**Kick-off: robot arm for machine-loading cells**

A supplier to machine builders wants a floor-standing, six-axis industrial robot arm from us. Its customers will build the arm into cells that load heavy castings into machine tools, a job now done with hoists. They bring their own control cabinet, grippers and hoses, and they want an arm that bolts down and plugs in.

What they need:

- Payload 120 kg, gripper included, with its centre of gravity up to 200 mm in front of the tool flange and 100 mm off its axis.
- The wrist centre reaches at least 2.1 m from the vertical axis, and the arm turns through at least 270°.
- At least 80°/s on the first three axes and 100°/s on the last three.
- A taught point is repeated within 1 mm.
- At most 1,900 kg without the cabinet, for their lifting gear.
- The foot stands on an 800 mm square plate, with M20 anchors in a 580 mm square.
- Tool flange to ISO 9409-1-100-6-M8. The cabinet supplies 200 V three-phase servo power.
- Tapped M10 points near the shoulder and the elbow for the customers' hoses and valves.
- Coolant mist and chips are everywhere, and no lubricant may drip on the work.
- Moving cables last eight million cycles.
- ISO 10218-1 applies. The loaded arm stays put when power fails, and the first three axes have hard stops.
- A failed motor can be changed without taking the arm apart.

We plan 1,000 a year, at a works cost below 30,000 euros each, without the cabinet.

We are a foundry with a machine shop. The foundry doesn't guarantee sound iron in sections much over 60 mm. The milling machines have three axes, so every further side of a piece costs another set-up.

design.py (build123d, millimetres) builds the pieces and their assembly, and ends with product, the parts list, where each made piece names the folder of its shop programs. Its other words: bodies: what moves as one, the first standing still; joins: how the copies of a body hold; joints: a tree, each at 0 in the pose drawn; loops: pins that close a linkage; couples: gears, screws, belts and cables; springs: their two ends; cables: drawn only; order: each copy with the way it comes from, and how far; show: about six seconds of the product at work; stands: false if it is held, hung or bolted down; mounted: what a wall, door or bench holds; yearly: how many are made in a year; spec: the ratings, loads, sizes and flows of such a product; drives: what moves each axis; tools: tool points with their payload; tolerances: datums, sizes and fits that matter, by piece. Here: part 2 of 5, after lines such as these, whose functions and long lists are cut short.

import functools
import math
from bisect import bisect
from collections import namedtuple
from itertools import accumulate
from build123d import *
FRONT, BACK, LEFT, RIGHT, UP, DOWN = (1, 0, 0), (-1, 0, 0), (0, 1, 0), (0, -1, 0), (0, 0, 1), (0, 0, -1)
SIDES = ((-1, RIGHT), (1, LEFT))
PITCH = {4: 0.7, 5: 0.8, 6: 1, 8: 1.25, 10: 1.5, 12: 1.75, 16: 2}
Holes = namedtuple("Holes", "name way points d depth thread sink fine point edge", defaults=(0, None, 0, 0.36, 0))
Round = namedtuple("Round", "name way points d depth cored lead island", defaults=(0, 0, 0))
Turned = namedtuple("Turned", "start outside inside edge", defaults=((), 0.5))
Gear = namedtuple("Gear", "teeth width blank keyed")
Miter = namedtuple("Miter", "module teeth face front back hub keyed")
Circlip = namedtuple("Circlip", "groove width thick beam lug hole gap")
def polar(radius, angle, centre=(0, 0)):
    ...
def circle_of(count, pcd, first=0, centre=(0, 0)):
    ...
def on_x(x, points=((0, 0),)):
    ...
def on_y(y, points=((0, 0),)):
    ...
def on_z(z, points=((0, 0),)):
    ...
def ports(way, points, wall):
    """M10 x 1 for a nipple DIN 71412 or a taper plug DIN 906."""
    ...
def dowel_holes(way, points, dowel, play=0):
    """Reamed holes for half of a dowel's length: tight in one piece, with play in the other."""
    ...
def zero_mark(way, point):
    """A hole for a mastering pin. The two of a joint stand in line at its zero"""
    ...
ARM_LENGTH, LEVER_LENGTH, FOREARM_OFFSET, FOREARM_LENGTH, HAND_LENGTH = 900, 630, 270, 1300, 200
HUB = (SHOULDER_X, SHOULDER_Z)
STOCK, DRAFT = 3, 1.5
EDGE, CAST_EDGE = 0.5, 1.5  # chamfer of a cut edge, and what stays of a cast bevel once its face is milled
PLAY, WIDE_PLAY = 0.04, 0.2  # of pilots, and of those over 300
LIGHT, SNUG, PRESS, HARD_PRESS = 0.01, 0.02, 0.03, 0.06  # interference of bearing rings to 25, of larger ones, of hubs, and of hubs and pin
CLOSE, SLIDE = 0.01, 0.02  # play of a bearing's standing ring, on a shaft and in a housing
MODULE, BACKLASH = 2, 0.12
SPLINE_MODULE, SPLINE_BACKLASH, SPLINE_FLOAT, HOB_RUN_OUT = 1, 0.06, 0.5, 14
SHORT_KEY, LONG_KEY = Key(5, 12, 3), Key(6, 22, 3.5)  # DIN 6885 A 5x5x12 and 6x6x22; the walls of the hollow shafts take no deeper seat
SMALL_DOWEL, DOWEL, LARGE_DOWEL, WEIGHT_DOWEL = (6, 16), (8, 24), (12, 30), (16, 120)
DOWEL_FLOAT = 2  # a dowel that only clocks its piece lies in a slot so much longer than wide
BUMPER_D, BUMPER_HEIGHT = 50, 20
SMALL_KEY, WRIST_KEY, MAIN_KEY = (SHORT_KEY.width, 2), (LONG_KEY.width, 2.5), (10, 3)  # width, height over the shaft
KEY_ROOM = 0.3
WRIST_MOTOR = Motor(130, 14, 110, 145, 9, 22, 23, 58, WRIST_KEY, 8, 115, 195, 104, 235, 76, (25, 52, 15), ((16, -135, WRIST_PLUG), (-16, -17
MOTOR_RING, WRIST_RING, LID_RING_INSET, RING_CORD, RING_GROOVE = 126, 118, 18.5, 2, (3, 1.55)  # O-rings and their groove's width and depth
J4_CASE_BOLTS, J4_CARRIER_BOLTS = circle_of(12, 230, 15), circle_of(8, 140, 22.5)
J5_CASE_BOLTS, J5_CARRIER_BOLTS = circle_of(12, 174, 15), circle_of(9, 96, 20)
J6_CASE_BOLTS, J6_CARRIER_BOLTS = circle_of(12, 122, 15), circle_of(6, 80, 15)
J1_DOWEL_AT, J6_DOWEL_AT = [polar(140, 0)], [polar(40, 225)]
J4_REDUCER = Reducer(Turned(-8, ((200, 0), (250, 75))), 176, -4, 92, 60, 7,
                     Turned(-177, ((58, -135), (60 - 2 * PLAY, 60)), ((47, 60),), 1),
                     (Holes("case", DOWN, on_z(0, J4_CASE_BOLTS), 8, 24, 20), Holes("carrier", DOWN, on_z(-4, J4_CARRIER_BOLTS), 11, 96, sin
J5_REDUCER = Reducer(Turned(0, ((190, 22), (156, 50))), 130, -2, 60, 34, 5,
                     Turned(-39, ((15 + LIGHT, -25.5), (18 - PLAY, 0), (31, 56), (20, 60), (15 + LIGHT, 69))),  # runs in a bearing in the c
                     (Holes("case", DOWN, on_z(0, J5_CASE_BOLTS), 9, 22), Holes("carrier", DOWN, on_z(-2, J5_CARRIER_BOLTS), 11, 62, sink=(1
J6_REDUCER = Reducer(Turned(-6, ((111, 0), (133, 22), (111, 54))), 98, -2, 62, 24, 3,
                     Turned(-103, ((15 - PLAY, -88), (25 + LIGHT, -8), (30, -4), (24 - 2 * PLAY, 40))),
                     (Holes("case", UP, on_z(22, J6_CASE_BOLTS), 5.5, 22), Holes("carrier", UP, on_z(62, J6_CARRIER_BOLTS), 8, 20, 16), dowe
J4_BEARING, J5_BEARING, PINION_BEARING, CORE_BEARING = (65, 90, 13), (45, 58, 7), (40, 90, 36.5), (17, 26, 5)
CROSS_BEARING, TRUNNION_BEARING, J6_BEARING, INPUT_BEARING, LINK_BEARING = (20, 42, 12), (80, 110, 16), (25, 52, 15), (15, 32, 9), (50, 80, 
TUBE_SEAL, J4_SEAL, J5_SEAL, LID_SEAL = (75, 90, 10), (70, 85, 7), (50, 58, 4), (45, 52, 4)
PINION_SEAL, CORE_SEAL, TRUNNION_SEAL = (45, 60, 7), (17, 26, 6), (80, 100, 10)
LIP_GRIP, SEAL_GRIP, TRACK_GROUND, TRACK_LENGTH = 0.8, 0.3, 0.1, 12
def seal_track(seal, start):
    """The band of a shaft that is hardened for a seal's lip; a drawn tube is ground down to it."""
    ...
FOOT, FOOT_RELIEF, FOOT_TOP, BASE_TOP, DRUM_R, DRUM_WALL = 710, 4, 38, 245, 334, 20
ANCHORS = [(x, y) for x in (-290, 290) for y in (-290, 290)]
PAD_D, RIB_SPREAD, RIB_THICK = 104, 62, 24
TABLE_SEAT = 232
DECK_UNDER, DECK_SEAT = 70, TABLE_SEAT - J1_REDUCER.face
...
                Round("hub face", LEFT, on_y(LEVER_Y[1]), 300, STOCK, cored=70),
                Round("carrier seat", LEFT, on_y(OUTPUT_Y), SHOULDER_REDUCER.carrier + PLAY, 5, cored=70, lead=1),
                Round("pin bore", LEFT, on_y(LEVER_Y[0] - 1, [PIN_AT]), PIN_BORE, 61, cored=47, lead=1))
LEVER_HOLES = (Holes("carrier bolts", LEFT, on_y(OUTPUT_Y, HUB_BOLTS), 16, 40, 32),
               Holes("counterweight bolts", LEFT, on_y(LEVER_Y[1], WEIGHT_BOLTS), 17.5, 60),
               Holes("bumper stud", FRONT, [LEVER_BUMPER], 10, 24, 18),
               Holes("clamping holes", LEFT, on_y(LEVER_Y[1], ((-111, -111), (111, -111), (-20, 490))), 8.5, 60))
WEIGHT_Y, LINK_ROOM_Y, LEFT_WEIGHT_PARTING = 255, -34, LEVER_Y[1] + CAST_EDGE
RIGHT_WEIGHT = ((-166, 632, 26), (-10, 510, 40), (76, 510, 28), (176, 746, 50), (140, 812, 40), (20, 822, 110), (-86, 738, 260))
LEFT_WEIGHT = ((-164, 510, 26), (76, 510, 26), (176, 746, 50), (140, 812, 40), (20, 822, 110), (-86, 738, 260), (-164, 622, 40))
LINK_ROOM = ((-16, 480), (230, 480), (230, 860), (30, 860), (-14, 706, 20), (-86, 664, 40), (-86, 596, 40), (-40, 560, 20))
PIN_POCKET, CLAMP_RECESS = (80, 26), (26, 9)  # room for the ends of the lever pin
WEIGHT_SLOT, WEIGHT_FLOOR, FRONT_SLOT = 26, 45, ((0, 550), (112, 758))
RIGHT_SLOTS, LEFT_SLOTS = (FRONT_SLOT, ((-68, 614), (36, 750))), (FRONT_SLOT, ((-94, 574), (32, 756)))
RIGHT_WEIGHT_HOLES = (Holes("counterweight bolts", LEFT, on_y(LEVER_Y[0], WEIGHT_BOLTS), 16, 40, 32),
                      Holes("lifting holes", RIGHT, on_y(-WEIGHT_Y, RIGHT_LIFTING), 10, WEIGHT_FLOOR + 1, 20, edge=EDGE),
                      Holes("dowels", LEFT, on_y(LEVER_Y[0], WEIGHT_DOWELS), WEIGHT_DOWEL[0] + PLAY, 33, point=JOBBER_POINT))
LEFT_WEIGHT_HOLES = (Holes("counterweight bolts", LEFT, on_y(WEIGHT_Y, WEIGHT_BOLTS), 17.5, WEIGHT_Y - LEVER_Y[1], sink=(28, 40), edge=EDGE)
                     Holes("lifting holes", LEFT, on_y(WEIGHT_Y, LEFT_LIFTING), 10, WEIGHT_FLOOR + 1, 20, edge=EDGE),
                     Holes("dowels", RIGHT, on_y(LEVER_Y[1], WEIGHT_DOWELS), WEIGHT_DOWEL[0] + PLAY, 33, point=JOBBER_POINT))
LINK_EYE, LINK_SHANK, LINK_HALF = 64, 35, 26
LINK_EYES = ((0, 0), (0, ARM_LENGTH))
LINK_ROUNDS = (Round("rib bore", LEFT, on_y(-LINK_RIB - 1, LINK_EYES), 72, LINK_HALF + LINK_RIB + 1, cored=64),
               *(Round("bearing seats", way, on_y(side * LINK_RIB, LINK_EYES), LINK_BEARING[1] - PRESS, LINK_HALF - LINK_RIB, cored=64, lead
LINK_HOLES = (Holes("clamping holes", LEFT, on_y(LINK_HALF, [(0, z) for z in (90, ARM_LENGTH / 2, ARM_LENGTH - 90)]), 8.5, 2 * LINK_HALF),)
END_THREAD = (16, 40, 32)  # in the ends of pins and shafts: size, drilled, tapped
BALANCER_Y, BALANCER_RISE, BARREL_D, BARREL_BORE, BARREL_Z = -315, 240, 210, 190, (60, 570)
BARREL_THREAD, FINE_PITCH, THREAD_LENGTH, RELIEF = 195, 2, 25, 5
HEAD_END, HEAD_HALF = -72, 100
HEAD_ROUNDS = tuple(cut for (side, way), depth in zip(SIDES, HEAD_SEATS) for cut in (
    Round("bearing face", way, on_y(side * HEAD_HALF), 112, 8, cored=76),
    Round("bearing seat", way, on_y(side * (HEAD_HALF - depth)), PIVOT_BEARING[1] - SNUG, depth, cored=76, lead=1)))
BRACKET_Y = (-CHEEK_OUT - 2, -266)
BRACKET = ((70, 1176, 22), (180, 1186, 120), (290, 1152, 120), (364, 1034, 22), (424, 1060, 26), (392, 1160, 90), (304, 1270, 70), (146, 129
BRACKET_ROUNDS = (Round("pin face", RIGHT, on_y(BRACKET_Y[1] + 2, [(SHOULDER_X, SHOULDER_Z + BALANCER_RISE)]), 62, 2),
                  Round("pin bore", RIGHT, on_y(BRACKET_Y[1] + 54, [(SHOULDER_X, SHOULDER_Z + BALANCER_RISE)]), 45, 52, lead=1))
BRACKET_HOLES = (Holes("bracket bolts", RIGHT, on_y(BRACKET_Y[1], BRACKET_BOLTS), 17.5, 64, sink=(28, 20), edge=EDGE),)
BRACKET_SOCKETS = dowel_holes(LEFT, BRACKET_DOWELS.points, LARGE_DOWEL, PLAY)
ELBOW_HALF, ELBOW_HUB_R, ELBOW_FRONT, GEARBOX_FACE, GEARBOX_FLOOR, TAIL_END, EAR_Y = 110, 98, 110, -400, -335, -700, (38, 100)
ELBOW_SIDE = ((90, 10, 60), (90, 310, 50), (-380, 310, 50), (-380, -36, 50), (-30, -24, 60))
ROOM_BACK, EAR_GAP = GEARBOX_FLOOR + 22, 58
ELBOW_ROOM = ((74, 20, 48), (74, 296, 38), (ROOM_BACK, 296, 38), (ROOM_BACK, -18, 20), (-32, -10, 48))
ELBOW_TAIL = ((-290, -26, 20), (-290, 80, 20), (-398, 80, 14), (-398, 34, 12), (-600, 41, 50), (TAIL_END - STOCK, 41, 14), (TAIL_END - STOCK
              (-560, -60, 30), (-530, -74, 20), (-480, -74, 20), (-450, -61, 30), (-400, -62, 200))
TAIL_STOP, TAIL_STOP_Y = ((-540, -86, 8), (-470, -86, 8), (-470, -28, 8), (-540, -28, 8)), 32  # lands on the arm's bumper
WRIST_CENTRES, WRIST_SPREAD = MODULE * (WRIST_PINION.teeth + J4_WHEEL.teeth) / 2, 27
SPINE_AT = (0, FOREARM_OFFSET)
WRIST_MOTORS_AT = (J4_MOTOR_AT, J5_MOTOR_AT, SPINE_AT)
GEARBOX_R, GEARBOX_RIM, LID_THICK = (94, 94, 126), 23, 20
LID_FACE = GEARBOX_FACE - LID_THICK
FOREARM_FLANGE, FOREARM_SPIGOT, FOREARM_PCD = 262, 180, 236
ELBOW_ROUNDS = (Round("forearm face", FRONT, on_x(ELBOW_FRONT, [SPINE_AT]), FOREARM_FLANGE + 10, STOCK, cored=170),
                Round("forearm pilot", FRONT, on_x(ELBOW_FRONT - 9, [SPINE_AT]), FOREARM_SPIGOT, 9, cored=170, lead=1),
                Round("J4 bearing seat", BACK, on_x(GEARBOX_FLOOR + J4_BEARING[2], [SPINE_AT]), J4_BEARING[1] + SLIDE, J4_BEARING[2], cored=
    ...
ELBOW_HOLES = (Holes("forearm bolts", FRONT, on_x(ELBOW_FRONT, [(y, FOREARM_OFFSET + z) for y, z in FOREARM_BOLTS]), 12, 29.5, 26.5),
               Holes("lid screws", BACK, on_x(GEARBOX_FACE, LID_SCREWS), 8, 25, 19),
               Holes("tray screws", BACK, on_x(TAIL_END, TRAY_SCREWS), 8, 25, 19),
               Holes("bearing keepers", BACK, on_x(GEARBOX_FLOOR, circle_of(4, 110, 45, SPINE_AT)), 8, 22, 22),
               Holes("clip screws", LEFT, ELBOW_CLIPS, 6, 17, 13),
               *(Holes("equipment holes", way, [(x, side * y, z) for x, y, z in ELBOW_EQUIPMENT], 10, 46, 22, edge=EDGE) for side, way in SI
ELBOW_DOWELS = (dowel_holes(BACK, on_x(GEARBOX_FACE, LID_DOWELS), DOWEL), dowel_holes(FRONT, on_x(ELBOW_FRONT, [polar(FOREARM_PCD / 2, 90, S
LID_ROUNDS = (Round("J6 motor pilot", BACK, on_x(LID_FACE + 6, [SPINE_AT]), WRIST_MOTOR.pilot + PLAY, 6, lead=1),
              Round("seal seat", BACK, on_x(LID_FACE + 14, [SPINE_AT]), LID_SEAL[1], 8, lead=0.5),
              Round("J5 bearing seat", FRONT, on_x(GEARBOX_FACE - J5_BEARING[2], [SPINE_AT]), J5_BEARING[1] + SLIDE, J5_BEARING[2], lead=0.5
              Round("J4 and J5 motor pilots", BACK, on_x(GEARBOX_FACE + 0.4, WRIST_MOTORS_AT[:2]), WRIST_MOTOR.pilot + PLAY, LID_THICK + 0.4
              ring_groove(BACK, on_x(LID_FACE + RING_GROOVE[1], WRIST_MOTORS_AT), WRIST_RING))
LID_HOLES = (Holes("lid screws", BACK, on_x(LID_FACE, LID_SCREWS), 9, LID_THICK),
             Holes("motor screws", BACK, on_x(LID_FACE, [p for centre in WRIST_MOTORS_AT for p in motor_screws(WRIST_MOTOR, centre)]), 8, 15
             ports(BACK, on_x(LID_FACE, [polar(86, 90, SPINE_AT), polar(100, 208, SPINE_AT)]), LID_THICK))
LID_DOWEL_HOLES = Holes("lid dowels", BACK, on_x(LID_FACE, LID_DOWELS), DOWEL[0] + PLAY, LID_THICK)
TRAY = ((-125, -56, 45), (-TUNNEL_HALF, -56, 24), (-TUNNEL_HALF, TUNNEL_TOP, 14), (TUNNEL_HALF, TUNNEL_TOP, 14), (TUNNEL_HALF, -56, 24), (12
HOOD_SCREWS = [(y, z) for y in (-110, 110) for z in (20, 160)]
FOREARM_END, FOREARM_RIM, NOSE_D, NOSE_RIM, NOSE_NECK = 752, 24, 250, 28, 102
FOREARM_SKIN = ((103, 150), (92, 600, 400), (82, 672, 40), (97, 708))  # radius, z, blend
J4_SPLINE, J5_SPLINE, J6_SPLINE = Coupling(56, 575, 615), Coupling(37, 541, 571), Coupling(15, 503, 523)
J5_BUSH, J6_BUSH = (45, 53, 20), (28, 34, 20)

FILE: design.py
J4_TUBE = Turned(-377, ((J4_BEARING[0] + SNUG, GEARBOX_FLOOR + J4_BEARING[2]), (J4_SEAL[0], J4_SPLINE.end - J4_BEARING[2]), (J4_BEARING[0] + SNUG, J4_SPLINE.end)), ((J5_SEAL[1], -372), (54, J4_SPLINE.end)), 1)
J5_TUBE = Turned(-414, ((J5_BEARING[0] + SNUG, -381), (J5_SEAL[0], J5_SPLINE.end - J5_BUSH[2]), (J5_BUSH[0] + HARD_PRESS, J5_SPLINE.end)), ((35, J5_SPLINE.end),), 1)
J6_TUBE = Turned(-397, ((30, J6_SPLINE.end - J6_BUSH[2]), (J6_BUSH[0] + HARD_PRESS, J6_SPLINE.end)), ((WRIST_MOTOR.shaft + SLIDE, -360), (14, J6_SPLINE.end)), 1)
J4_TRACK, J5_TRACK = seal_track(J4_SEAL, J4_TUBE.outside[0][1]), seal_track(J5_SEAL, J5_TUBE.outside[0][1])
LID_TRACK = seal_track(LID_SEAL, J5_TUBE.start)
TUBE_SCREW = (5, 5)
J6_TUBE_LOCK = Holes("set screw", BACK, [(-J6_TUBE.outside[0][0] / 2, 0, -386)], TUBE_SCREW[0], 5, 5)
J4_WHEEL_X, J5_WHEEL_X, SLOT_LENGTH = -377, -397, 34

# Wrist: x along the forearm from the wrist centre, y along J5
OVAL = (114, 72, 368, 860)  # radius round J5, radius at the far end, distance between the two, radius of the flanks
WRIST_GAP, WRIST_FLOOR, WRIST_RIM, RIM_WIDTH, CROTCH_X = 70, 122, 150, 17, -152
COLLAR_D, COLLAR_X, WRIST_SEAT = 204, -470, FOREARM_END + J4_REDUCER.face - FOREARM_LENGTH
BEVEL_ROOM = ((-405, -46, 10), (-170, -100, 20), (-170, 100, 20), (-405, 46, 10))
FORK_POCKET = ((-114, -84, 14), (-70, -84, 14), (-70, 84, 14), (-114, 84, 14))
SIDE_GEAR = Gear(50, 16, Turned(0, ((104, 16), (32, 24), (27, 26)), ((18, 26),)), WRIST_KEY)
IDLER = Gear(90, 16, Turned(0, ((184, 16), (56, 22)), ((37, 4), (CROSS_BEARING[1] - LIGHT, 22))), None)
CIRCLIP = Circlip(44.5, 1.85, 1.75, 4.1, 5.9, 2.5, 10)  # DIN 472 42 x 1.75; it holds an idler on its bearing
IDLER_GROOVE = (IDLER.blank.inside[0][0], CIRCLIP.groove, IDLER.width, IDLER.width + CIRCLIP.width)
IDLER_X = -MODULE * (SIDE_GEAR.teeth + IDLER.teeth) / 2
CROSS_X, SIDE_GEAR_Y, SHAFT_END_Y, CROSS_BEARING_Y = 2 * IDLER_X, 132, 147.5, (72, 110)
LARGE_MITER, SMALL_MITER = Miter(2.5, 31, 12, 32, 62, 56, WRIST_KEY), Miter(2, 21, 9, 16, 30, 30, SMALL_KEY)
COVER_FLANGE, COVER_HEIGHT, GASKET, GASKET_SQUEEZED = 7, 18, 1, 0.8
KEEPERS = ((CROSS_X, -30), (CROSS_X, 30))
INPUT_RING, COVER_SEAT, COVER_PORTS, COVER_DOWELS = (15.2, 20, 4), 10.5, ((74, 0), (-398, 0)), ((OVAL[0] - RIM_WIDTH / 2, 0), (RIM_WIDTH / 2 - OVAL[1] - OVAL[2], 0))


def oval_arcs(inset):
    """The upper half of the wrist's oval as three arcs: centre, radius, first and last angle."""
    near, far, span, flank = OVAL
    x = ((flank - far) ** 2 - (flank - near) ** 2 - span ** 2) / (2 * span)
    z = -math.sqrt((flank - near) ** 2 - x ** 2)
    first, last = math.degrees(math.atan2(-z, -x)), math.degrees(math.atan2(-z, -span - x))
    return ((0, 0), near - inset, 0, first), ((x, z), flank - inset, first, last), ((-span, 0), far - inset, last, 180)


COVER_SCREWS = [(x, side * z) for side in (-1, 1) for (centre, radius, first, last), shares in zip(oval_arcs(8.5), ((0.36,), (0.04, 0.35, 0.66), (0.1,)))
                for x, z in (polar(radius, first + (last - first) * share, centre) for share in shares)]
WRIST_ROUNDS = (Round("collar face", BACK, on_x(COLLAR_X), COLLAR_D + 8, STOCK, cored=166),
                Round("carrier seat", BACK, on_x(WRIST_SEAT), J4_REDUCER.carrier + PLAY, WRIST_SEAT - COLLAR_X, cored=78, lead=1),
                Round("miter way", BACK, on_x(WRIST_SEAT + 58), 84, 58, cored=78),
                Round("pinion bearing seat", BACK, on_x(WRIST_SEAT + PINION_BEARING[2]), PINION_BEARING[1] + SLIDE, PINION_BEARING[2], cored=84, lead=1),
                Round("reducer flange room", RIGHT, on_y(22 - WRIST_FLOOR), 191, 24, cored=148),
                Round("reducer seat", RIGHT, on_y(1 - WRIST_GAP), 156 + PLAY, 31, cored=148, lead=1),
                Round("trunnion bearing seat", LEFT, on_y(WRIST_FLOOR - 22.5), TRUNNION_BEARING[1] + SLIDE, 24.5, cored=92, lead=1),
                Round("trunnion seal seat", LEFT, on_y(WRIST_FLOOR - 34), TRUNNION_SEAL[1], 11.5, cored=92, lead=1),
                *(cut for side, way in SIDES for cut in (
                    Round("cross shaft face", way, on_y(side * WRIST_FLOOR, [(CROSS_X, 0)]), 86, 2, cored=34),
                    Round("cross bearing seat", way, on_y(side * CROSS_BEARING_Y[0], [(CROSS_X, 0)]), CROSS_BEARING[1] + SLIDE, 50, cored=34, lead=0.5),
                    Round("idler face", way, on_y(side * WRIST_FLOOR, [(IDLER_X, 0)]), 36, 2))))
WRIST_HOLES = (Holes("carrier bolts", BACK, on_x(WRIST_SEAT, J4_CARRIER_BOLTS), 10, 29, 23),
               Holes("reducer bolts", RIGHT, on_y(22 - WRIST_FLOOR, J5_CASE_BOLTS), 8, 25, 21),
               zero_mark(UP, (COLLAR_X + 10, 0, COLLAR_D / 2)), zero_mark(UP, (0, WRIST_GAP + 8, OVAL[0] + 4)),
               *(holes for side, way in SIDES for holes in (
                   Holes("cover screws", way, on_y(side * WRIST_RIM, COVER_SCREWS), 6, 20, 16),
                   Holes("bearing keepers", way, on_y(side * WRIST_FLOOR, KEEPERS), 6, 20, 15))))
OIL_WAYS = tuple(Holes("oil ways", way, on_y(side * (WRIST_FLOOR + 2), ((-206, -52), (-206, 52), (-350, -32), (-350, 32))), 8.5, 18) for side, way in SIDES)
OIL_PORTS = ports(FRONT, on_x(CROTCH_X, ((0, -28), (0, 28))), 18)
IDLER_SEATS = tuple(Holes("idler pin seat", way, on_y(side * WRIST_FLOOR, [(IDLER_X, 0)]), 20, 34) for side, way in SIDES)
WRIST_DOWELS = tuple(dowel_holes(way, on_y(side * WRIST_RIM, COVER_DOWELS), SMALL_DOWEL) for side, way in SIDES)
COVER_ROUNDS = (Round("boss face", DOWN, on_z(0), 56, STOCK), Round("ring relief", DOWN, on_z(COVER_SEAT + 1.5), 27, COVER_SEAT + 1.5),
                Round("bearing seat", DOWN, on_z(COVER_SEAT), INPUT_BEARING[1] + SLIDE, COVER_SEAT, cored=27, lead=0.5))
COVER_SPOT_FACE = (12, 1.5)
COVER_HOLES = (Holes("cover screws", UP, on_z(COVER_FLANGE, COVER_SCREWS), 6.6, COVER_FLANGE, sink=COVER_SPOT_FACE), Holes("oil ports", UP, on_z(COVER_HEIGHT, COVER_PORTS), 10, 12, 12, fine=1))
COVER_SOCKET, COVER_SLOT = (Holes("dowel", DOWN, on_z(0, [centre]), SMALL_DOWEL[0] + PLAY, COVER_FLANGE + 2) for centre in COVER_DOWELS)  # the round one lies beside the bearing
J5_SPLINE_X, J6_SPLINE_X = (spline._replace(start=spline.start - FOREARM_LENGTH, end=spline.end - FOREARM_LENGTH) for spline in (J5_SPLINE, J6_SPLINE))
CORE_SHOULDERS, PINION_TRACK = (-747, -317), seal_track(PINION_SEAL, WRIST_SEAT - TRACK_LENGTH)
CORE_TRACK = seal_track(CORE_SEAL, CORE_SHOULDERS[0] - CORE_BEARING[2] / 2 - TRACK_LENGTH)
CORE_RING = (17.2, 20, CROSS_X - SMALL_MITER.back - CORE_SHOULDERS[1] - CORE_BEARING[2])  # takes the thrust of J6's first miter to the front core bearing
J5_PINION_SHAFT = Turned(J5_SPLINE_X.start, ((39, J5_SPLINE_X.end + HOB_RUN_OUT), (PINION_SEAL[0], WRIST_SEAT), (40 + SNUG, CROSS_X - LARGE_MITER.back), (35 - PLAY, -312)),
                         ((CORE_BEARING[1] - LIGHT, CORE_SHOULDERS[0]), (21, CORE_SHOULDERS[1]), (CORE_BEARING[1] - LIGHT, -312)), 1)
J6_PINION_SHAFT = Turned(J6_SPLINE_X.start, ((17 - CLOSE, CORE_SHOULDERS[0]), (19, CORE_SHOULDERS[1]), (17 - CLOSE, CROSS_X - SMALL_MITER.back), (15 - PLAY, -295)), edge=1)
J5_CROSS_SHAFT = Turned(34, ((18 - PLAY, LARGE_MITER.back), (20 + LIGHT, 84), (25, 110), (20 + LIGHT, WRIST_FLOOR - 0.5), (18 - PLAY, SHAFT_END_Y)))
J6_CROSS_SHAFT = Turned(15, ((15 - PLAY, SMALL_MITER.back), *J5_CROSS_SHAFT.outside[1:]))
IDLER_PIN = Turned(92, ((20 + PRESS, WRIST_FLOOR), (26, 136), (20 - CLOSE, SHAFT_END_Y)))
# At J5's peak the long keys on the 18 mm shafts bear 64 MPa, and 26 MPa at its rated torque.
KEYS = {J4_TUBE: {J4_WHEEL_X + 22: LONG_KEY}, J5_TUBE: {J5_WHEEL_X + 8: SHORT_KEY}, J5_PINION_SHAFT: {-329.5: LONG_KEY}, J6_PINION_SHAFT: {-303: SHORT_KEY},
        J5_CROSS_SHAFT: {48: LONG_KEY, 134.5: LONG_KEY}, J6_CROSS_SHAFT: {22.5: SHORT_KEY, 134.5: LONG_KEY}}

# Tilting body and tool flange: x toward the flange
KNUCKLE_R, KNUCKLE_Y, KNUCKLE_END, KNUCKLE_NOSE = 74, (-66, 62), 118, 134
TRUNNION_BOLTS = circle_of(6, 63, 30)
KNUCKLE_ROUNDS = (Round("carrier face", RIGHT, on_y(KNUCKLE_Y[0]), 2 * KNUCKLE_R + 2, STOCK),
                  Round("carrier seat", RIGHT, on_y(J5_REDUCER.face - WRIST_FLOOR), J5_REDUCER.carrier + PLAY, 4, lead=0.5),
                  Round("ring relief", RIGHT, on_y(J5_REDUCER.face - WRIST_FLOOR + 11), 27, 11),
                  Round("input bearing seat", RIGHT, on_y(J5_REDUCER.face - WRIST_FLOOR + INPUT_BEARING[2]), INPUT_BEARING[1] + SLIDE, INPUT_BEARING[2], cored=27, lead=0.5),
                  Round("trunnion face", LEFT, on_y(KNUCKLE_Y[1]), 2 * KNUCKLE_R + 2, STOCK, cored=44),
                  Round("trunnion pilot", LEFT, on_y(29), 50, 33, cored=44, lead=1),
                  Round("reducer face", FRONT, on_x(KNUCKLE_END), KNUCKLE_NOSE + 8, STOCK, cored=47),
                  Round("reducer pilot", FRONT, on_x(KNUCKLE_END - 8), 111 + PLAY, 8, cored=47, lead=0.5),
                  Round("bearing seat", FRONT, on_x(KNUCKLE_END - 23), J6_BEARING[1] + SLIDE, 15, cored=47, lead=0.5))
KNUCKLE_HOLES = (Holes("carrier bolts", RIGHT, on_y(J5_REDUCER.face - WRIST_FLOOR, J5_CARRIER_BOLTS), 10, 24, 21.5),
                 Holes("trunnion screws", LEFT, on_y(KNUCKLE_Y[1], TRUNNION_BOLTS), 6, 19, 14),
                 Holes("reducer screws", FRONT, on_x(KNUCKLE_END, J6_CASE_BOLTS), 5, 19, 15))
KNUCKLE_PORTS = tuple(ports(way, on_z(way[2] * KNUCKLE_R), 19) for way in (UP, DOWN))
KNUCKLE_MARKS = (zero_mark(UP, (0, KNUCKLE_Y[1] - 8, KNUCKLE_R - 1)), zero_mark(RIGHT, (KNUCKLE_END - 10, -KNUCKLE_NOSE / 2, 0)))
TRUNNION = Turned(52, ((50 - PLAY, KNUCKLE_Y[1]), (80 + SNUG, 116), (88, WRIST_FLOOR)), ((36, CROSS_BEARING_Y[0]), (CROSS_BEARING[1] + PLAY, WRIST_FLOOR)))
TRUNNION_HOLES = (Holes("trunnion screws", UP, on_z(WRIST_FLOOR, TRUNNION_BOLTS), 6.6, WRIST_FLOOR - KNUCKLE_Y[1]),)
TOOL_FLANGE = Turned(176, ((125, HAND_LENGTH),), ((J6_REDUCER.carrier + PLAY, 180), (20, 194), (63, HAND_LENGTH)))  # ISO 9409-1-100-6-M8
FLANGE_HOLES = (Holes("carrier screws", UP, on_z(HAND_LENGTH, J6_CARRIER_BOLTS), 9, 20, sink=(14, 9), edge=EDGE), Holes("tool screws", UP, on_z(HAND_LENGTH, circle_of(6, 100, 30)), 8, 16, 12))
FLANGE_DOWEL = Holes("tool dowel", UP, on_z(HAND_LENGTH, [polar(50, 0)]), 8, 10)
FLANGE_SOCKET, FLANGE_MARK = dowel_holes(DOWN, on_z(TOOL_FLANGE.inside[0][1], J6_DOWEL_AT), SMALL_DOWEL, PLAY), zero_mark(BACK, (-TOOL_FLANGE.outside[0][0] / 2, 0, HAND_LENGTH - 14))


# Sketches and features that several pieces share

def at(point, way, toward=None):
    """A place whose z points along way, and whose x points along toward."""
    return Location(Plane(point, x_dir=toward or (FRONT if not way[0] else UP if way[1] else LEFT), z_dir=way))


def outline(corners):
    """A polygon of corners (x, y) or (x, y, radius)."""
    with BuildSketch() as sketch:
        Polygon(*[corner[:2] for corner in corners], align=None)
        for x, y, radius in (corner for corner in corners if len(corner) == 3):
            fillet(sketch.vertices().sort_by_distance((x, y, 0))[0], radius)
    return sketch.face()


def oblong(width, height, radius, centre=(0, 0)):
    return outline([(centre[0] + i * width / 2, centre[1] + j * height / 2, radius) for i, j in ((-1, -1), (1, -1), (1, 1), (-1, 1))])


def disc(diameter, centre=(0, 0)):
    return Face(Wire.make_circle(diameter / 2, Plane((*centre, 0))))


def slot(length, width):
    with BuildSketch() as sketch:
        SlotOverall(length, width)
    return sketch.face()


def tray(inset):
    return Face(outline(TRAY).outer_wire().offset_2d(-inset))


def hood_bosses():
    return [oblong(36, 22, 10, (x + math.copysign(7, x), y)) for x, y in HOOD_SCREWS]


def cheek():
    with BuildSketch() as sketch:
        add(outline(CHEEK))
        with Locations(HUB):
            Circle(HEAD_R)
        fillet(sketch.vertices().sort_by_distance((*polar(HEAD_R, -33, HUB), 0))[0], 40)
    return sketch.face()


def neck(radius, length):
    """A hub that tapers into the upper arm."""
    root, top = polar(radius, NECK_TAPER), radius / math.cos(math.radians(NECK_TAPER)) - length * math.tan(math.radians(NECK_TAPER))
    with BuildSketch() as sketch:
        with BuildLine():
            CenterArc((0, 0), radius, 180 - NECK_TAPER, 180 + 2 * NECK_TAPER)
            FilletPolyline(root, (top, length), (-top, length), (-root[0], root[1]), radius=40)
        make_face()
    return sketch.face()


def oval(inset):
    with BuildSketch() as sketch:
        with BuildLine():
            (near, near_r, _, first), (centre, flank_r, _, last), (far, far_r, _, _) = oval_arcs(inset)
            CenterArc(near, near_r, -first, 2 * first)
            CenterArc(centre, flank_r, first, last - first)
            CenterArc(far, far_r, last, 360 - 2 * last)
            CenterArc((centre[0], -centre[1]), flank_r, -last, last - first)
        make_face()
    return sketch.face()


def gearbox_arcs(inset):
    """The three lobes round the wrist motors: centre, radius, first and last angle."""
    flank = WRIST_SPREAD - math.degrees(math.asin((GEARBOX_R[2] - GEARBOX_R[1]) / WRIST_CENTRES))
    return [(centre, radius - inset, *angles) for centre, radius, angles in zip(WRIST_MOTORS_AT, GEARBOX_R, ((180 - flank, 270), (270, 360 + flank), (flank, 180 - flank)))]


def gearbox(inset):
    arcs = gearbox_arcs(inset)
    with BuildSketch() as sketch:
        with BuildLine():
            lobes = [CenterArc(centre, radius, first, last - first) for centre, radius, first, last in arcs]
            for lobe, following in zip(lobes, lobes[1:] + lobes[:1]):
                Line(lobe @ 1, following @ 0)
        make_face()
    return sketch.face()


def half(corners):
    """A half section (radius, z) to revolve about z."""
    return Plane.XZ * outline(corners)


def spun(corners, place=Location()):
    with BuildPart() as part:
        revolve(half(corners), Axis.Z)
    return place * part.solid()


def drafted(face, start, end, edge=0, draft=DRAFT, plane=Plane.XY):
    """A cast prism on plane that narrows from start to end, where its edge is rounded."""
    with BuildPart() as part:
        extrude(face, abs(end - start), dir=UP, taper=draft)
        if edge:
            fillet(part.faces().sort_by(Axis.Z)[-1].edges(), edge)
        if end < start:
            mirror(about=Plane.XY, mode=Mode.REPLACE)
    return plane * part.solid().moved(Pos(0, 0, start))


def sideways(face, start, end, edge=0, draft=DRAFT):
    """The same from a side view (x, z), from y = start to y = end."""
    return drafted(face, -start, -end, edge, draft, Plane.XZ)


def milled_pad(face, start, end):
    """The same for a face that is milled at y = end: its stock is bevelled, so that the cut leaves no square edge."""
    way = math.copysign(1, end - start)
    with BuildPart() as part:
        add(sideways(face, start, end + way * STOCK))
        chamfer(part.faces().sort_by(Axis((0, 0, 0), (0, way, 0)))[-1].edges(), STOCK + CAST_EDGE)
    return part.solid()


def milled_boss(diameter, start, end, centre=(0, 0)):
    """A round pad of that kind."""
    height, r = abs(end - start), diameter / 2
    rim = r - (height - CAST_EDGE) * math.tan(math.radians(DRAFT))
    return spun(((0, 0), (r, 0), (rim, height - CAST_EDGE), (rim - CAST_EDGE - STOCK, height + STOCK), (0, height + STOCK)), at(on_y(start, [centre])[0], LEFT if end > start else RIGHT))


def pillow(face, start, end, edge, plane=Plane.XZ):
    """A cored room from a side view, between two values of y, with both rims rounded."""
    with BuildPart() as part:
        extrude(face.moved(Pos(0, 0, -end)), end - start, dir=UP)
        fillet(part.faces().filter_by(Plane.XY).edges(), edge)
    return plane * part.solid()


def profile(shape):
    """The half section of a turned shape, outside first, with its outer corners chamfered."""
    def run(steps):
        return [point for (d, end), begin in zip(steps, [shape.start, *(z for _, z in steps)]) for point in ((d / 2, begin), (d / 2, end))]
    corners = run(shape.outside) + run(shape.inside or ((0, shape.outside[-1][1]),))[::-1]
    points = []
    for before, corner, after in zip(corners[-1:] + corners, corners, corners[1:] + corners[:1]):
        convex = (corner[0] - before[0]) * (after[1] - corner[1]) > (corner[1] - before[1]) * (after[0] - corner[0])
        if convex and corner[0]:
            size = min(shape.edge, 0.4 * math.dist(before, corner), 0.4 * math.dist(corner, after))
            points += [tuple(c + (o - c) * size / math.dist(other, corner) for c, o in zip(corner, other)) for other in (before, after)]
        else:
            points.append(corner)
    return points


def tube(inner, outer, start, end):
    return ((inner / 2, start), (outer / 2, start), (outer / 2, end), (inner / 2, end))


def mill(rounds):
    """Cuts faces, seats and spigots, each fit with its lead-in."""
    for cut in rounds:
        r, island, top, lead = cut.d / 2, cut.island / 2, cut.depth, cut.lead
        wall = [(r, top - lead), (r + lead + 0.1, top + 0.1)] if lead and not island else [(r, top + 0.1)]
        spigot = [(island - lead - 0.1, top + 0.1), (island, top - lead)] if lead and island else [(island, top + 0.1)]
        add([spun([(island, 0), (r, 0), *wall, *spigot], at(point, cut.way)) for point in cut.points], mode=Mode.SUBTRACT)


def rims(plate, plane=Plane.XY):
    """The outer edges of both faces of a plate."""
    return [edge for face in plate.faces().filter_by(plane) for edge in face.outer_wire().edges()]


def pitch_of(holes):
    return holes.fine or PITCH[holes.d]


def tap_drill(holes):
    return round(holes.d - pitch_of(holes), 1)


def drill(patterns):
    """Cuts plain, counterbored and tapped holes, each ending in the drill's point."""
    tools = []
    for holes in patterns:
        r = (tap_drill(holes) if 0 < holes.thread < holes.depth else holes.d) / 2
        mouth = [(holes.sink[0] / 2, 0), (holes.sink[0] / 2, -holes.sink[1]), (r, -holes.sink[1])] if holes.sink else [(holes.d / 2, 0)]
        if holes.edge:
            mouth[:1] = (mouth[0][0] + holes.edge, 0), (mouth[0][0], -holes.edge)
        thread = [(holes.d / 2, -holes.thread), (r, -holes.thread)] if r < holes.d / 2 else []
        tool = spun([(0, 0), *mouth, *thread, (r, -holes.depth), (0, -holes.depth - holes.point * r)])
        tools += [at(point, holes.way) * tool for point in holes.points]
    add(tools, mode=Mode.SUBTRACT)


def dowel_slot(holes):
    """Cuts a dowel's seat as a slot along x."""
    extrude(at(holes.points[0], holes.way) * slot(holes.d + DOWEL_FLOAT, holes.d), holes.depth, dir=-Vector(holes.way), mode=Mode.SUBTRACT)


def end_thread(way, z, size=END_THREAD):
    return Holes("end screw", way, on_z(z), *size)


def key_shape(radius, z, width, length, height=None):
    """A round-ended key that stands on radius at +x, lying along z."""
    with BuildPart() as part:
        with BuildSketch(Plane.YZ.offset(radius)):
            with Locations((0, z)):
                SlotOverall(length, width, rotation=90)
        extrude(amount=height or width)
    return part.solid()


def key_floor(shape, z, key):
    """The radius at which a key lies in the shaft at z."""
    return round(next(d for d, end in shape.outside if end > z)) / 2 - key.sink


def keyway(bore, key, start, end):
    with Locations((0, 0, start)):
        Box(bore / 2 + key[1] + KEY_ROOM, key[0], end - start, align=(Align.MIN, Align.CENTER, Align.MIN), mode=Mode.SUBTRACT)


def half_tooth(module, teeth, radius, backlash=BACKLASH):
    """Half the angle that a 20 degree involute tooth spans at radius."""
    pressure, pitch = math.radians(20), module * teeth / 2
    local = math.acos(min(1, pitch * math.cos(pressure) / radius))
    return math.degrees((math.pi * module / 2 - backlash) / (2 * pitch) + math.tan(pressure) - pressure - math.tan(local) + local)


def spur_teeth(teeth, module=MODULE, backlash=BACKLASH, tip=1.05):
    """The outline of a spur gear or spline with a tooth on +x; its tips reach just past the blank."""
    pitch = module * teeth / 2
    flank = [(r, half_tooth(module, teeth, r, backlash)) for r in (pitch - 1.25 * module, pitch, pitch + tip * module)]
    edges = []
    for middle in (k * 360 / teeth for k in range(teeth)):
        rising, falling = [polar(r, middle - a) for r, a in flank], [polar(r, middle + a) for r, a in flank[::-1]]
        edges += [Edge.make_three_point_arc(*rising), Edge.make_line(rising[-1], falling[0]), Edge.make_three_point_arc(*falling),
                  Edge.make_line(falling[-1], polar(flank[0][0], middle + 360 / teeth - flank[0][1]))]
    return Face(Wire(edges))


def spline_socket(spline):
    return spur_teeth(spline.teeth, SPLINE_MODULE, 0, 1.2)


def spline_neck(spline):
    """The relief behind a spline, in which the hob runs out."""
    return SPLINE_MODULE * (spline.teeth - 3), SPLINE_MODULE * (spline.teeth + 3), spline.end, spline.end + HOB_RUN_OUT


def cut_spline(teeth, start, end):
    gaps = Face(disc(SPLINE_MODULE * (teeth + 3)).outer_wire(), [spur_teeth(teeth, SPLINE_MODULE, SPLINE_BACKLASH).outer_wire()])
    extrude(Plane.XY.offset(start) * gaps, end - start, dir=UP, mode=Mode.SUBTRACT)


def mesh_turn(wheel, wheel_turn, pinion, toward):
    """The turn at which a pinion that lies at the angle toward from its wheel is in mesh."""
    return toward + 180 + (180 + (toward - wheel_turn) * wheel.teeth) / pinion.teeth


def section(x, y0, y1, z0, z1, n, mid, slope):
    """A full, rounded outline across x, y0 to y1 wide at the parting mid and z0 to z1 high, that leans in from the parting by slope."""
    y, width, edges = (y0 + y1) / 2, (y1 - y0) / 2, []
    for high in (z1 - mid, z0 - mid):
        lean = min(slope * abs(high), 0.6 * width)
        turns = [k * math.pi / 400 for k in range(401)]
        rise = [math.sin(t) ** (2 / n) if 0 < k < 400 else 0 for k, t in enumerate(turns)]
        fine = [Vector(x, y + (width - lean * r) * math.copysign(abs(math.cos(t)) ** (2 / n), math.cos(t)), mid + high * r) for t, r in zip(turns, rise)]
        run = [0, *accumulate((b - a).length for a, b in zip(fine, fine[1:]))]
        spots = [(bisect(run, s := run[-1] * k / 16) - 1, s) for k in range(1, 16)]
        points = [fine[0], *(fine[i] + (fine[i + 1] - fine[i]) * ((s - run[i]) / (run[i + 1] - run[i])) for i, s in spots), fine[-1]]
        ways = [Vector(0, -lean, way * high).normalized() * (run[-1] / 16) for way in (1, -1)]
        edges.append(Edge.make_spline(points, ways, parameters=list(range(17)), scale=False))
    return Wire(edges)


def barrel_end(row, depth):
    """Rows that close the last row as a barrel about its height."""
    x, y0, y1, z0, z1, n, mid = row
    return [(x - depth * (1 - math.sqrt(1 - f * f)), y0 * f, y1 * f, *(mid + (z - mid) * (1 - (1 - f) ** 4 * 0.5) for z in (z0, z1)), n, mid)
            for f in (1, 0.99, 0.97, 0.93, 0.87, 0.8, 0.7, 0.6, 0.5, 0.4, 0.3, 0.2, 0.12)]


def even(rows, count):
    """Rows at even steps, on curves that pass through the given ones and never overshoot them."""
    steps = [math.hypot(b[0] - a[0], max(abs(v - u) for u, v in zip(a[1:5], b[1:5]))) for a, b in zip(rows, rows[1:])]
    rates = [[(v - u) / h for u, v in zip(a, b)] for a, b, h in zip(rows, rows[1:], steps)]
    slopes = [rates[0], *([2 * p * q / (p + q) if p * q > 0 else 0 for p, q in zip(a, b)] for a, b in zip(rates, rates[1:])), rates[-1]]
    out = []
    for i in range(count):
        s, k = i * sum(steps) / (count - 1), 0
        while k < len(steps) - 1 and s > steps[k]:
            s, k = s - steps[k], k + 1
        t, h = s / steps[k], steps[k]
        out.append([(1 + 2 * t) * (1 - t) ** 2 * a + t * (1 - t) ** 2 * h * p + t * t * (3 - 2 * t) * b + t * t * (t - 1) * h * q
                    for a, b, p, q in zip(rows[k], rows[k + 1], slopes[k], slopes[k + 1])])
    return out


def arm_sections(rows, count):
    """The upper arm's sections along z, with more draft where its flanks slope."""
    rows, plane = even(rows, count), Plane((0, 0, 0), x_dir=UP, z_dir=LEFT)
    near = [(rows[max(k - 1, 0)], rows[min(k + 1, count - 1)]) for k in range(count)]
    steep = [min(math.hypot(1, max(abs(b[1] - a[1]), abs(b[2] - a[2])) / (b[0] - a[0])), 4) for a, b in near]
    return [Face(plane * section(*row, math.tan(math.radians(DRAFT)) * s)) for row, s in zip(rows, steep)]


# Castings: the skin with its machining stock, the cored room, and the finished piece

@functools.cache
def base_skin():
    with BuildPart() as part:
        add(drafted(oblong(FOOT, FOOT, 60), FOOT_RELIEF, FOOT_TOP, 6))
        revolve(half(((0, 20), (DRUM_R + 13, 20), (DRUM_R + 12, FOOT_TOP - 1), (DRUM_R + 6, FOOT_TOP + 6, 8), (DRUM_R, BASE_TOP, 8), (0, BASE_TOP))), Axis.Z)
        add([drafted(disc(PAD_D, anchor), FOOT_RELIEF, -STOCK) for anchor in ANCHORS])
        extrude(Plane.YZ.offset(PANEL_X) * outline(PANEL_BOSS), 60, dir=FRONT)
        rib = Solid.make_loft([(Pos(0, 0, z) * oblong(length, thick, 6, (311 + length / 2, 0))).outer_wire() for z, length, thick in ((30, 102, RIB_THICK + 10), (222, 40, RIB_THICK))], ruled=True)
        add([Rot(0, 0, corner) * Pos(0, side * RIB_SPREAD, 0) * rib for corner in (45, 135, 225, 315) for side in (-1, 1)])
    return part.solid()

@functools.cache
def base_room():
    wall = DRUM_R - DRUM_WALL
    with BuildPart() as part:
        revolve(half(((0, -10), (wall + 6, -10), (wall + 4, DECK_UNDER + 4, 12), (166, DECK_UNDER + 4), (160, DECK_UNDER - STOCK), (120, DECK_UNDER - STOCK), (114, DECK_UNDER + 2), (33.5, DECK_UNDER + 2),
                      (33.5, DECK_SEAT - 3), (112, DECK_SEAT - 3), (120, DECK_TOP), (wall + 3, DECK_TOP, 12), (wall - 1, BASE_TOP + 10), (0, BASE_TOP + 10))), Axis.Z)
        extrude(Plane.YZ.offset(PANEL_X - 10) * oblong(*PANEL_OPENING, 14, (0, PANEL_Z)), 90)
        extrude(Plane.XY.offset(DECK_UNDER - 10) * oblong(96, PANEL_OPENING[0] - 30, 20, (-252, 0)), 50)
        add(drafted(oblong(CLAMP_SIZE[0] + 6, CLAMP_SIZE[1] + 6, 6, (BASE_CLAMP[0], 0)), DECK_UNDER + 6, BASE_CLAMP[1]), mode=Mode.SUBTRACT)
        add([Rot(0, 0, side * DOG_REST) * drafted(oblong(90, 36, 4, (DOG_R + 13, -side * (DOG_REACH + 18))), DECK_TOP - 2, TABLE_SEAT, draft=0) for side, _ in SIDES], mode=Mode.SUBTRACT)
    return part.solid()


def finished(skin, room, rounds, holes=()):
    """A casting: cored, then milled, then drilled."""
    with BuildPart() as part:
        add(skin)
        if room:
            add(room, mode=Mode.SUBTRACT)
        mill(rounds)
        if holes:
            drill(holes)
    return part.part


def make_base():
    with BuildPart() as part:
        add(finished(base_skin(), base_room(), BASE_ROUNDS, BASE_HOLES))
        dowel_slot(BASE_SLOT)
    return part.part


@functools.cache
def table_skin():
    rim = TABLE_D / 2
    with BuildPart() as part:
        revolve(half(((0, TABLE_SEAT - STOCK), (225, TABLE_SEAT - STOCK), (227, TABLE_UNDER, 6), (rim, TABLE_UNDER), (rim - 1, TABLE_TOP - 1, 6), (rim - 12, TABLE_TOP - 1), (rim - 16, TABLE_TOP + STOCK),
                      (270, TABLE_TOP + STOCK), (266, TABLE_TOP + 6), (250, TABLE_TOP + 6), (242, TABLE_TOP - 2), (DOME_R, TABLE_TOP - 2, 6), (DOME_R - 2, GEAR_ROOM_TOP + 20, 14),
                      (72, GEAR_ROOM_TOP + 22, 8), (70, MOTOR_PAD_Z + STOCK), (0, MOTOR_PAD_Z + STOCK))), Axis.Z)
        add(drafted(oblong(MOTOR_PAD, MOTOR_PAD, 32, J1_MOTOR_AT), TABLE_TOP - 6, MOTOR_PAD_Z + STOCK))
        add(drafted(disc(26, VENT_AT), GEAR_ROOM_TOP, VENT_TOP, 2))
        add(drafted(disc(DOG_D + 28, DOG_AT[0]), TABLE_UNDER, TABLE_SEAT - STOCK))
    return part.solid()


@functools.cache
def table_room():
    with BuildPart() as part:
        revolve(half(((0, TABLE_SEAT - 10), (185, TABLE_SEAT - 10), (185, TABLE_SEAT + 16, 5), (122, TABLE_SEAT + 16, 8), (122, GEAR_ROOM_TOP, 8), (35.5, GEAR_ROOM_TOP), (35.5, MOTOR_PAD_Z + 10), (0, MOTOR_PAD_Z + 10))), Axis.Z)
        extrude(Plane.XY.offset(TABLE_SEAT + 12) * disc(84, J1_MOTOR_AT), 60)
        extrude(Plane.XY.offset(TABLE_TOP + 10) * disc(104, J1_MOTOR_AT), MOTOR_PAD_Z - TABLE_TOP)
    return part.solid()


def make_table():
    return finished(table_skin(), table_room(), TABLE_ROUNDS, (*TABLE_HOLES, TABLE_DOWEL))


@functools.cache
def turret_skin():
    rim = FLANGE_D / 2
    with BuildPart() as part:
        revolve(half(((0, TABLE_TOP + 8), (258, TABLE_TOP + 8), (258, TABLE_TOP - STOCK), (rim - STOCK - CAST_EDGE, TABLE_TOP - STOCK), (rim, TABLE_TOP + CAST_EDGE),
                      (rim, FLANGE_TOP - 1, 7), (150, FLANGE_TOP + 5), (0, FLANGE_TOP + 5))), Axis.Z)
        for side, _ in SIDES:
            add(sideways(cheek(), side * CHEEK_IN, side * CHEEK_OUT, 6))
            add(sideways(outline(GUSSET), side * WEB_IN, side * CHEEK_OUT, 5))
            add(sideways(outline(STOP_LUG), side * WEB_IN, side * CHEEK_OUT, 5))
            add(sideways(outline(CHEEK_POCKET), side * CHEEK_IN, side * WEB_IN, 12, 3), mode=Mode.SUBTRACT)
        add(milled_pad(outline(BRACKET_LUG), -CHEEK_IN - 20, BRACKET_Y[0]))
        add(sideways(disc(2 * HEAD_R - 8, HUB), -CHEEK_OUT, -CHEEK_OUT - 10, draft=-20), mode=Mode.SUBTRACT)
        extrude(Plane.XZ * outline(BRIDGE), CHEEK_IN, both=True)
        add([sideways(outline(J2_LUG), CHEEK_IN, J2_LUG_END, draft=0), sideways(outline(J3_PAD), J3_STOP_Y + 28, J3_STOP_Y - 28, draft=0)])
        extrude(Plane.XY.offset(TABLE_TOP - 10) * disc(2 * DOME_R + 10), 76, mode=Mode.SUBTRACT)
        extrude(Plane.XY.offset(TABLE_TOP - 10) * oblong(MOTOR_PAD + 8, MOTOR_PAD + 8, 36, J1_MOTOR_AT), 76, mode=Mode.SUBTRACT)
    return part.solid()


def make_turret():
    with BuildPart() as part:
        add(turret_skin())
        extrude(Plane.XZ.offset(-BRACKET_Y[0]) * disc(640, HUB), 2 * STOCK, mode=Mode.SUBTRACT)
        mill(TURRET_ROUNDS)
        drill((*TURRET_HOLES, *TURRET_DOWELS))
    return part.part


@functools.cache
def motor_plate_skin():
    rim, bevel = PLATE_D / 2, STOCK + CAST_EDGE
    return spun(((52, 9), (137, 9), (138, -STOCK), (rim - 0.5 - bevel, -STOCK), (rim - 0.5, CAST_EDGE), (rim, 9), (rim - 0.7, PLATE_RIM, 4), (128, PLATE_RIM, 3),
                 (127, PLATE_THICK - CAST_EDGE), (127 - bevel, PLATE_THICK + STOCK), (53, PLATE_THICK + STOCK)))


def make_motor_plate():
    return finished(motor_plate_skin(), None, PLATE_ROUNDS, PLATE_HOLES)


@functools.cache
def upper_arm_skin():
    with BuildPart() as part:
        loft(arm_sections(ARM_ROWS[:-1] + barrel_end(ARM_ROWS[-1], ARM_ROWS[-1][2]), 36))
        add([sideways(neck(ARM_HUB_R, NECK_LENGTH), ARM_PARTING, ARM_HUB_Y[0] + 2, 4), sideways(neck(ARM_HUB_R, NECK_LENGTH), ARM_PARTING, ARM_HUB_Y[1] - 4, 14)])
        add(milled_boss(2 * ARM_HUB_R - 14, ARM_HUB_Y[0] + 10, ARM_HUB_Y[0]))
        add(milled_boss(220, ARM_HUB_Y[1] - 10, ARM_HUB_Y[1]))
        add([milled_boss(134, side * (FORK_IN + 20), side * FORK_OUT, (0, ARM_LENGTH)) for side, _ in SIDES])
        add(sideways(disc(44, ARM_GATE[::2]), ARM_GATE[1] - 6, ARM_GATE[1]))
        add(sideways(disc(30, ARM_CLIP[::2]), ARM_CLIP[1] - 40, ARM_CLIP[1], 2, 5))
        add(spun(((0, -14), (BUMPER_D / 2 + 12, -14), (BUMPER_D / 2 + 4, 0), (0, 0)), at(BUMPER_AT, BACK)))
        add([spun(((0, -8), (20, -8), (12, 0), (0, 0)), at(pad.points[0], pad.way)) for pad in HUB_PADS])
        add([sideways(outline(horn), ARM_PARTING, y, 2, 1) for horn in HORNS for y in HORN_Y])
    return part.solid()


@functools.cache
def upper_arm_room():
    z, length, width = ARM_INLET
    with BuildPart() as part:
        loft(arm_sections(ARM_ROOM_ROWS, 18))
        extrude(Plane.XZ * outline([(x, z - 20) for x, z in FORK_GAP]), FORK_OUT, both=True, mode=Mode.SUBTRACT)
        add(pillow(neck(ARM_HUB_R - 22, NECK_LENGTH - 50), -OUTPUT_Y + 38, 6, 12))
        add(pillow(oblong(200, 250, 30, (0, 250)), ARM_HUB_Y[0] + 2 + ARM_WALL, ARM_HUB_Y[1] - 4 - ARM_WALL, 14))
        extrude(Plane.YZ.offset(-90) * oblong(width, length, 28, (ARM_PARTING, z)), -100)
        extrude(Plane.XZ.offset(-100) * disc(ARM_OUTLET[2], ARM_OUTLET[:2]), -110)
        extrude(Plane.XZ * disc(148), -ARM_HUB_Y[1] - 10)
    return part.solid()


@functools.cache
def fork_room():
    with BuildPart() as part:
        add(pillow(outline([(*corner, 30) for corner in FORK_GAP]), -FORK_IN, FORK_IN, 20))
        extrude(Plane.XZ * disc(76, (0, ARM_LENGTH)), FORK_OUT + 10, both=True)
    return part.solid()


def make_upper_arm():
    return finished(upper_arm_skin(), [upper_arm_room(), fork_room()], ARM_ROUNDS, ARM_HOLES)


@functools.cache
def lever_skin():
    near, far = LEVER_Y
    middle = (near + far) / 2
    with BuildPart() as part:
        add([sideways(outline(LEVER), middle, near + 4, 6), sideways(outline(LEVER), middle, far - 3, 6)])
        add([sideways(outline(LEVER_HEAD), middle, near - STOCK), sideways(outline(LEVER_HEAD), middle, far + STOCK)])
        add([sideways(outline(pad), near + 8, near - 2, 3, 5) for pad in (LEVER_RIB, LEVER_MARK)])
        add(sideways(disc(292), middle, far + STOCK))
        add(sideways(disc(133), middle, 13 - STOCK))
        add(sideways(outline(LEVER_POCKET), far, middle + 2, 10, 5), mode=Mode.SUBTRACT)
    return part.solid()


def lever_room():
    return [sideways(disc(d, centre), 0, LEVER_Y[1] + 10, draft=0) for d, centre in ((70, (0, 0)), (47, PIN_AT))]


def make_lever():
    with BuildPart() as part:
        add(lever_skin())
        add(lever_room(), mode=Mode.SUBTRACT)
        for y, amount in zip(LEVER_Y, (2 * STOCK, -2 * STOCK)):
            extrude(Plane.XZ.offset(-y) * oblong(300, 300, 10, (-35, 702)), amount, mode=Mode.SUBTRACT)
        mill(LEVER_ROUNDS)
        drill((*LEVER_HOLES, LEVER_DOWELS))
    return part.part


def clamp_recesses(centres, y, side):
    """Cast recesses that keep the heads of clamping screws under a face while it is milled."""
    return [sideways(disc(CLAMP_RECESS[0], centre), y, y + side * CLAMP_RECESS[1], 3, 5) for centre in centres]


def weight_slots(slots, start, end):
    with BuildSketch() as sketch:
        for (x0, z0), (x1, z1) in slots:
            SlotCenterPoint(((x0 + x1) / 2, (z0 + z1) / 2), (x1, z1), WEIGHT_SLOT)
    return [sideways(face, start, end, 5, 0) for face in sketch.faces()]


@functools.cache
def right_weight_skin():
    with BuildPart() as part:
        add(sideways(outline(RIGHT_WEIGHT), LEVER_Y[0] + STOCK, -WEIGHT_Y, 14, 1))
        add(sideways(disc(40, WEIGHT_BOLTS[0]), 10 - WEIGHT_Y, -WEIGHT_Y - 10, 6, 5))
    return part.solid()


@functools.cache
def right_weight_room():
    with BuildPart() as part:
        add(sideways(outline(LINK_ROOM), LEVER_Y[0] + 10, LINK_ROOM_Y, draft=0))
        add(sideways(disc(PIN_POCKET[0], PIN_AT), LINK_ROOM_Y, LINK_ROOM_Y - PIN_POCKET[1], 6, 5))
        add(weight_slots(RIGHT_SLOTS, LINK_ROOM_Y, WEIGHT_FLOOR - WEIGHT_Y))
    return part.solid()


def make_right_weight():
    with BuildPart() as part:
        add(right_weight_skin())
        add(right_weight_room(), mode=Mode.SUBTRACT)
        split(bisect_by=Plane.XZ.offset(-LEVER_Y[0]))
        drill(RIGHT_WEIGHT_HOLES)
    return part.part


@functools.cache
def left_weight_skin():
    with BuildPart() as part:
        add(sideways(outline(LEFT_WEIGHT), LEFT_WEIGHT_PARTING, WEIGHT_Y, 14, 1))
        add(sideways(outline(LEFT_WEIGHT), LEFT_WEIGHT_PARTING, LEVER_Y[1] - STOCK, draft=45))
    return part.solid()


@functools.cache
def left_weight_room():
    with BuildPart() as part:
        add(sideways(disc(PIN_POCKET[0], PIN_AT), LEVER_Y[1] - 2 * STOCK, LEVER_Y[1] + PIN_POCKET[1] / 2, 3, 5))
        add(weight_slots(LEFT_SLOTS, LEVER_Y[1] - 2 * STOCK, WEIGHT_Y - WEIGHT_FLOOR))
    return part.part


def make_left_weight():
    with BuildPart() as part:
        add(left_weight_skin())
        add(left_weight_room(), mode=Mode.SUBTRACT)
        split(bisect_by=Plane.XZ.offset(-LEVER_Y[1]), keep=Keep.BOTTOM)
        drill(LEFT_WEIGHT_HOLES)
    return part.part


@functools.cache
def link_skin():
    with BuildSketch() as bone:
        with Locations(*LINK_EYES):
            Circle(LINK_EYE)
        Rectangle(2 * LINK_SHANK, ARM_LENGTH, align=(Align.CENTER, Align.MIN))
        fillet([v for v in bone.vertices() if abs(abs(v.X) - LINK_SHANK) < 0.01], 120)
    with BuildPart() as part:
        add([sideways(bone.face(), 0, side * LINK_HALF, 14, 3) for side, _ in SIDES])
        add([sideways(disc(67, eye), side * LINK_HALF, 0, draft=3) for eye in LINK_EYES for side, _ in SIDES], mode=Mode.SUBTRACT)
    return part.solid()


def make_link():
    return finished(link_skin(), None, LINK_ROUNDS, LINK_HOLES)


@functools.cache
def bracket_skin():
    with BuildPart() as part:
        add(sideways(outline(BRACKET), BRACKET_Y[0] + STOCK, BRACKET_Y[1], 7))
        add(clamp_recesses(BRACKET_BOLTS, BRACKET_Y[0] + STOCK, -1), mode=Mode.SUBTRACT)
    return part.solid()


def make_bracket():
    with BuildPart() as part:
        add(bracket_skin())
        split(bisect_by=Plane.XZ.offset(-BRACKET_Y[0]))
        mill(BRACKET_ROUNDS)
        drill((*BRACKET_HOLES, BRACKET_SOCKETS))
    return part.part


@functools.cache
def barrel_head_skin():
    r, shoulder = BARREL_D / 2, BARREL_Z[0]
    return spun(((0, HEAD_END), (r, HEAD_END + 6, 30), (r, shoulder + STOCK), (r - 4, shoulder + STOCK + 1), (r - 4, shoulder + THREAD_LENGTH + STOCK), (0, shoulder + THREAD_LENGTH + STOCK)))


@functools.cache
def barrel_head_room():
    with BuildPart() as part:
        revolve(half(((0, -20), (86, -20, 16), (86, BARREL_Z[0] + 40), (0, BARREL_Z[0] + 40))), Axis.Z)
        extrude(Plane.XZ * disc(112), BARREL_D, both=True, mode=Mode.SUBTRACT)
        extrude(Plane.XZ * disc(76), BARREL_D / 2 + 5, both=True)
    return part.part


def make_barrel_head():
    r, shoulder, end = BARREL_THREAD / 2, BARREL_Z[0], BARREL_Z[0] + THREAD_LENGTH
    with BuildPart() as part:
        add(barrel_head_skin())
        add(barrel_head_room(), mode=Mode.SUBTRACT)
        revolve(half(((0, end), (r - 1, end), (r, end - 1), (r, shoulder), (BARREL_D, shoulder), (BARREL_D, end + 10), (0, end + 10))), Axis.Z, mode=Mode.SUBTRACT)
        revolve(half(tube(BARREL_THREAD - 3, BARREL_D, shoulder, shoulder + RELIEF)), Axis.Z, mode=Mode.SUBTRACT)
        mill(HEAD_ROUNDS)
    return part.part


@functools.cache
def elbow_housing_skin():
    spine, rim = at((0, *SPINE_AT), FRONT, UP), FOREARM_FLANGE / 2
    with BuildPart() as part:
        for side, _ in SIDES:
            add(sideways(outline(ELBOW_SIDE), 0, side * 100, 28))
            add(sideways(disc(2 * ELBOW_HUB_R), 0, side * (ELBOW_HALF + STOCK), 8))
            add(sideways(outline(ELBOW_TAIL), 0, side * (EAR_Y[1] + 2), 10, 1))
        add(spun(((0, -330), (106, -330), (108, 30, 80), (rim, 68, 12), (rim, ELBOW_FRONT - CAST_EDGE), (rim - CAST_EDGE - STOCK, ELBOW_FRONT + STOCK), (0, ELBOW_FRONT + STOCK)), spine))
        add(drafted(gearbox(0), GEARBOX_FACE - STOCK, GEARBOX_FLOOR + 16, 16, 0, Plane.YZ))
    return part.solid()


@functools.cache
def elbow_housing_room():
    spine = at((0, *SPINE_AT), FRONT, UP)
    with BuildPart() as part:
        add(pillow(outline(ELBOW_ROOM), -86, 86, 18))
        extrude(Plane.XZ * disc(2 * ELBOW_HUB_R - 56), 100, both=True, mode=Mode.SUBTRACT)
        add(pillow(disc(2 * ELBOW_HUB_R - 32), -76, 76, 10))
        add(spun(((0, GEARBOX_FLOOR - 10), (38, GEARBOX_FLOOR - 10), (38, ROOM_BACK - 1), (93, ROOM_BACK - 1, 14), (94, 60, 20), (85, 78, 20), (85, ELBOW_FRONT + 10), (0, ELBOW_FRONT + 10)), spine))
        add(drafted(gearbox(GEARBOX_RIM), GEARBOX_FACE - 10, GEARBOX_FLOOR, 6, 0, Plane.YZ))
    return part.solid()


@functools.cache
def elbow_bore_rooms():
    with BuildPart() as part:
        add(pillow(outline(((TAIL_END - 40, -110, 20), (-330, -110, 20), (-330, 40, 14), (-460, 40, 20), (-560, 90, 20), (TAIL_END - 40, 90, 20))), -EAR_GAP, EAR_GAP, 8))
        add([sideways(disc(80, (-LEVER_LENGTH, 0)), side * (EAR_GAP + 2), side * EAR_Y[0], 3) for side, _ in SIDES], mode=Mode.SUBTRACT)
        add(sideways(outline(TAIL_STOP), -EAR_GAP - 2, -TAIL_STOP_Y, 3), mode=Mode.SUBTRACT)
        extrude(Plane.XZ * disc(48, (-LEVER_LENGTH, 0)), EAR_Y[1] + 10, both=True)
        extrude(Plane.XZ * disc(98), ELBOW_HALF + 10, both=True)
    return part.part


def make_elbow_housing():
    with BuildPart() as part:
        add(elbow_housing_skin())
        add([elbow_housing_room(), elbow_bore_rooms()], mode=Mode.SUBTRACT)
        extrude(Plane.YZ.offset(GEARBOX_FACE) * gearbox(-1), -2 * STOCK, mode=Mode.SUBTRACT)
        split(bisect_by=Plane.YZ.offset(TAIL_END))
        mill(ELBOW_ROUNDS)
        drill((*ELBOW_HOLES, *ELBOW_DOWELS))
    return part.part


def make_gearbox_lid():
    with BuildPart() as part:
        extrude(Plane.YZ.offset(LID_FACE) * gearbox(0), LID_THICK)
        chamfer(rims(part, Plane.YZ), EDGE)
        with BuildSketch(Plane.YZ.offset(GEARBOX_FACE)):
            add(gearbox(LID_RING_INSET - RING_GROOVE[0] / 2))
            add(gearbox(LID_RING_INSET + RING_GROOVE[0] / 2), mode=Mode.SUBTRACT)
        extrude(amount=-RING_GROOVE[1], mode=Mode.SUBTRACT)
        mill(LID_ROUNDS)
        drill((*LID_HOLES, LID_DOWEL_HOLES))
    return part.part


def forearm_outside(stock):
    """The forearm's outer contour, from its rear rim to its front rim, with stock on the flanges."""
    rim, nose, root, neck = FOREARM_FLANGE / 2 + stock, NOSE_D / 2 + stock, ELBOW_FRONT + FOREARM_RIM, FOREARM_END - NOSE_RIM
    return [(rim, ELBOW_FRONT - stock), (rim, root + stock), (105, root + 2.8 * stock), (105, root + 9), *FOREARM_SKIN,
            (NOSE_NECK, neck - 7.5), (NOSE_NECK, neck - 2.4 * stock), (nose, neck - stock), (nose, FOREARM_END + stock)]
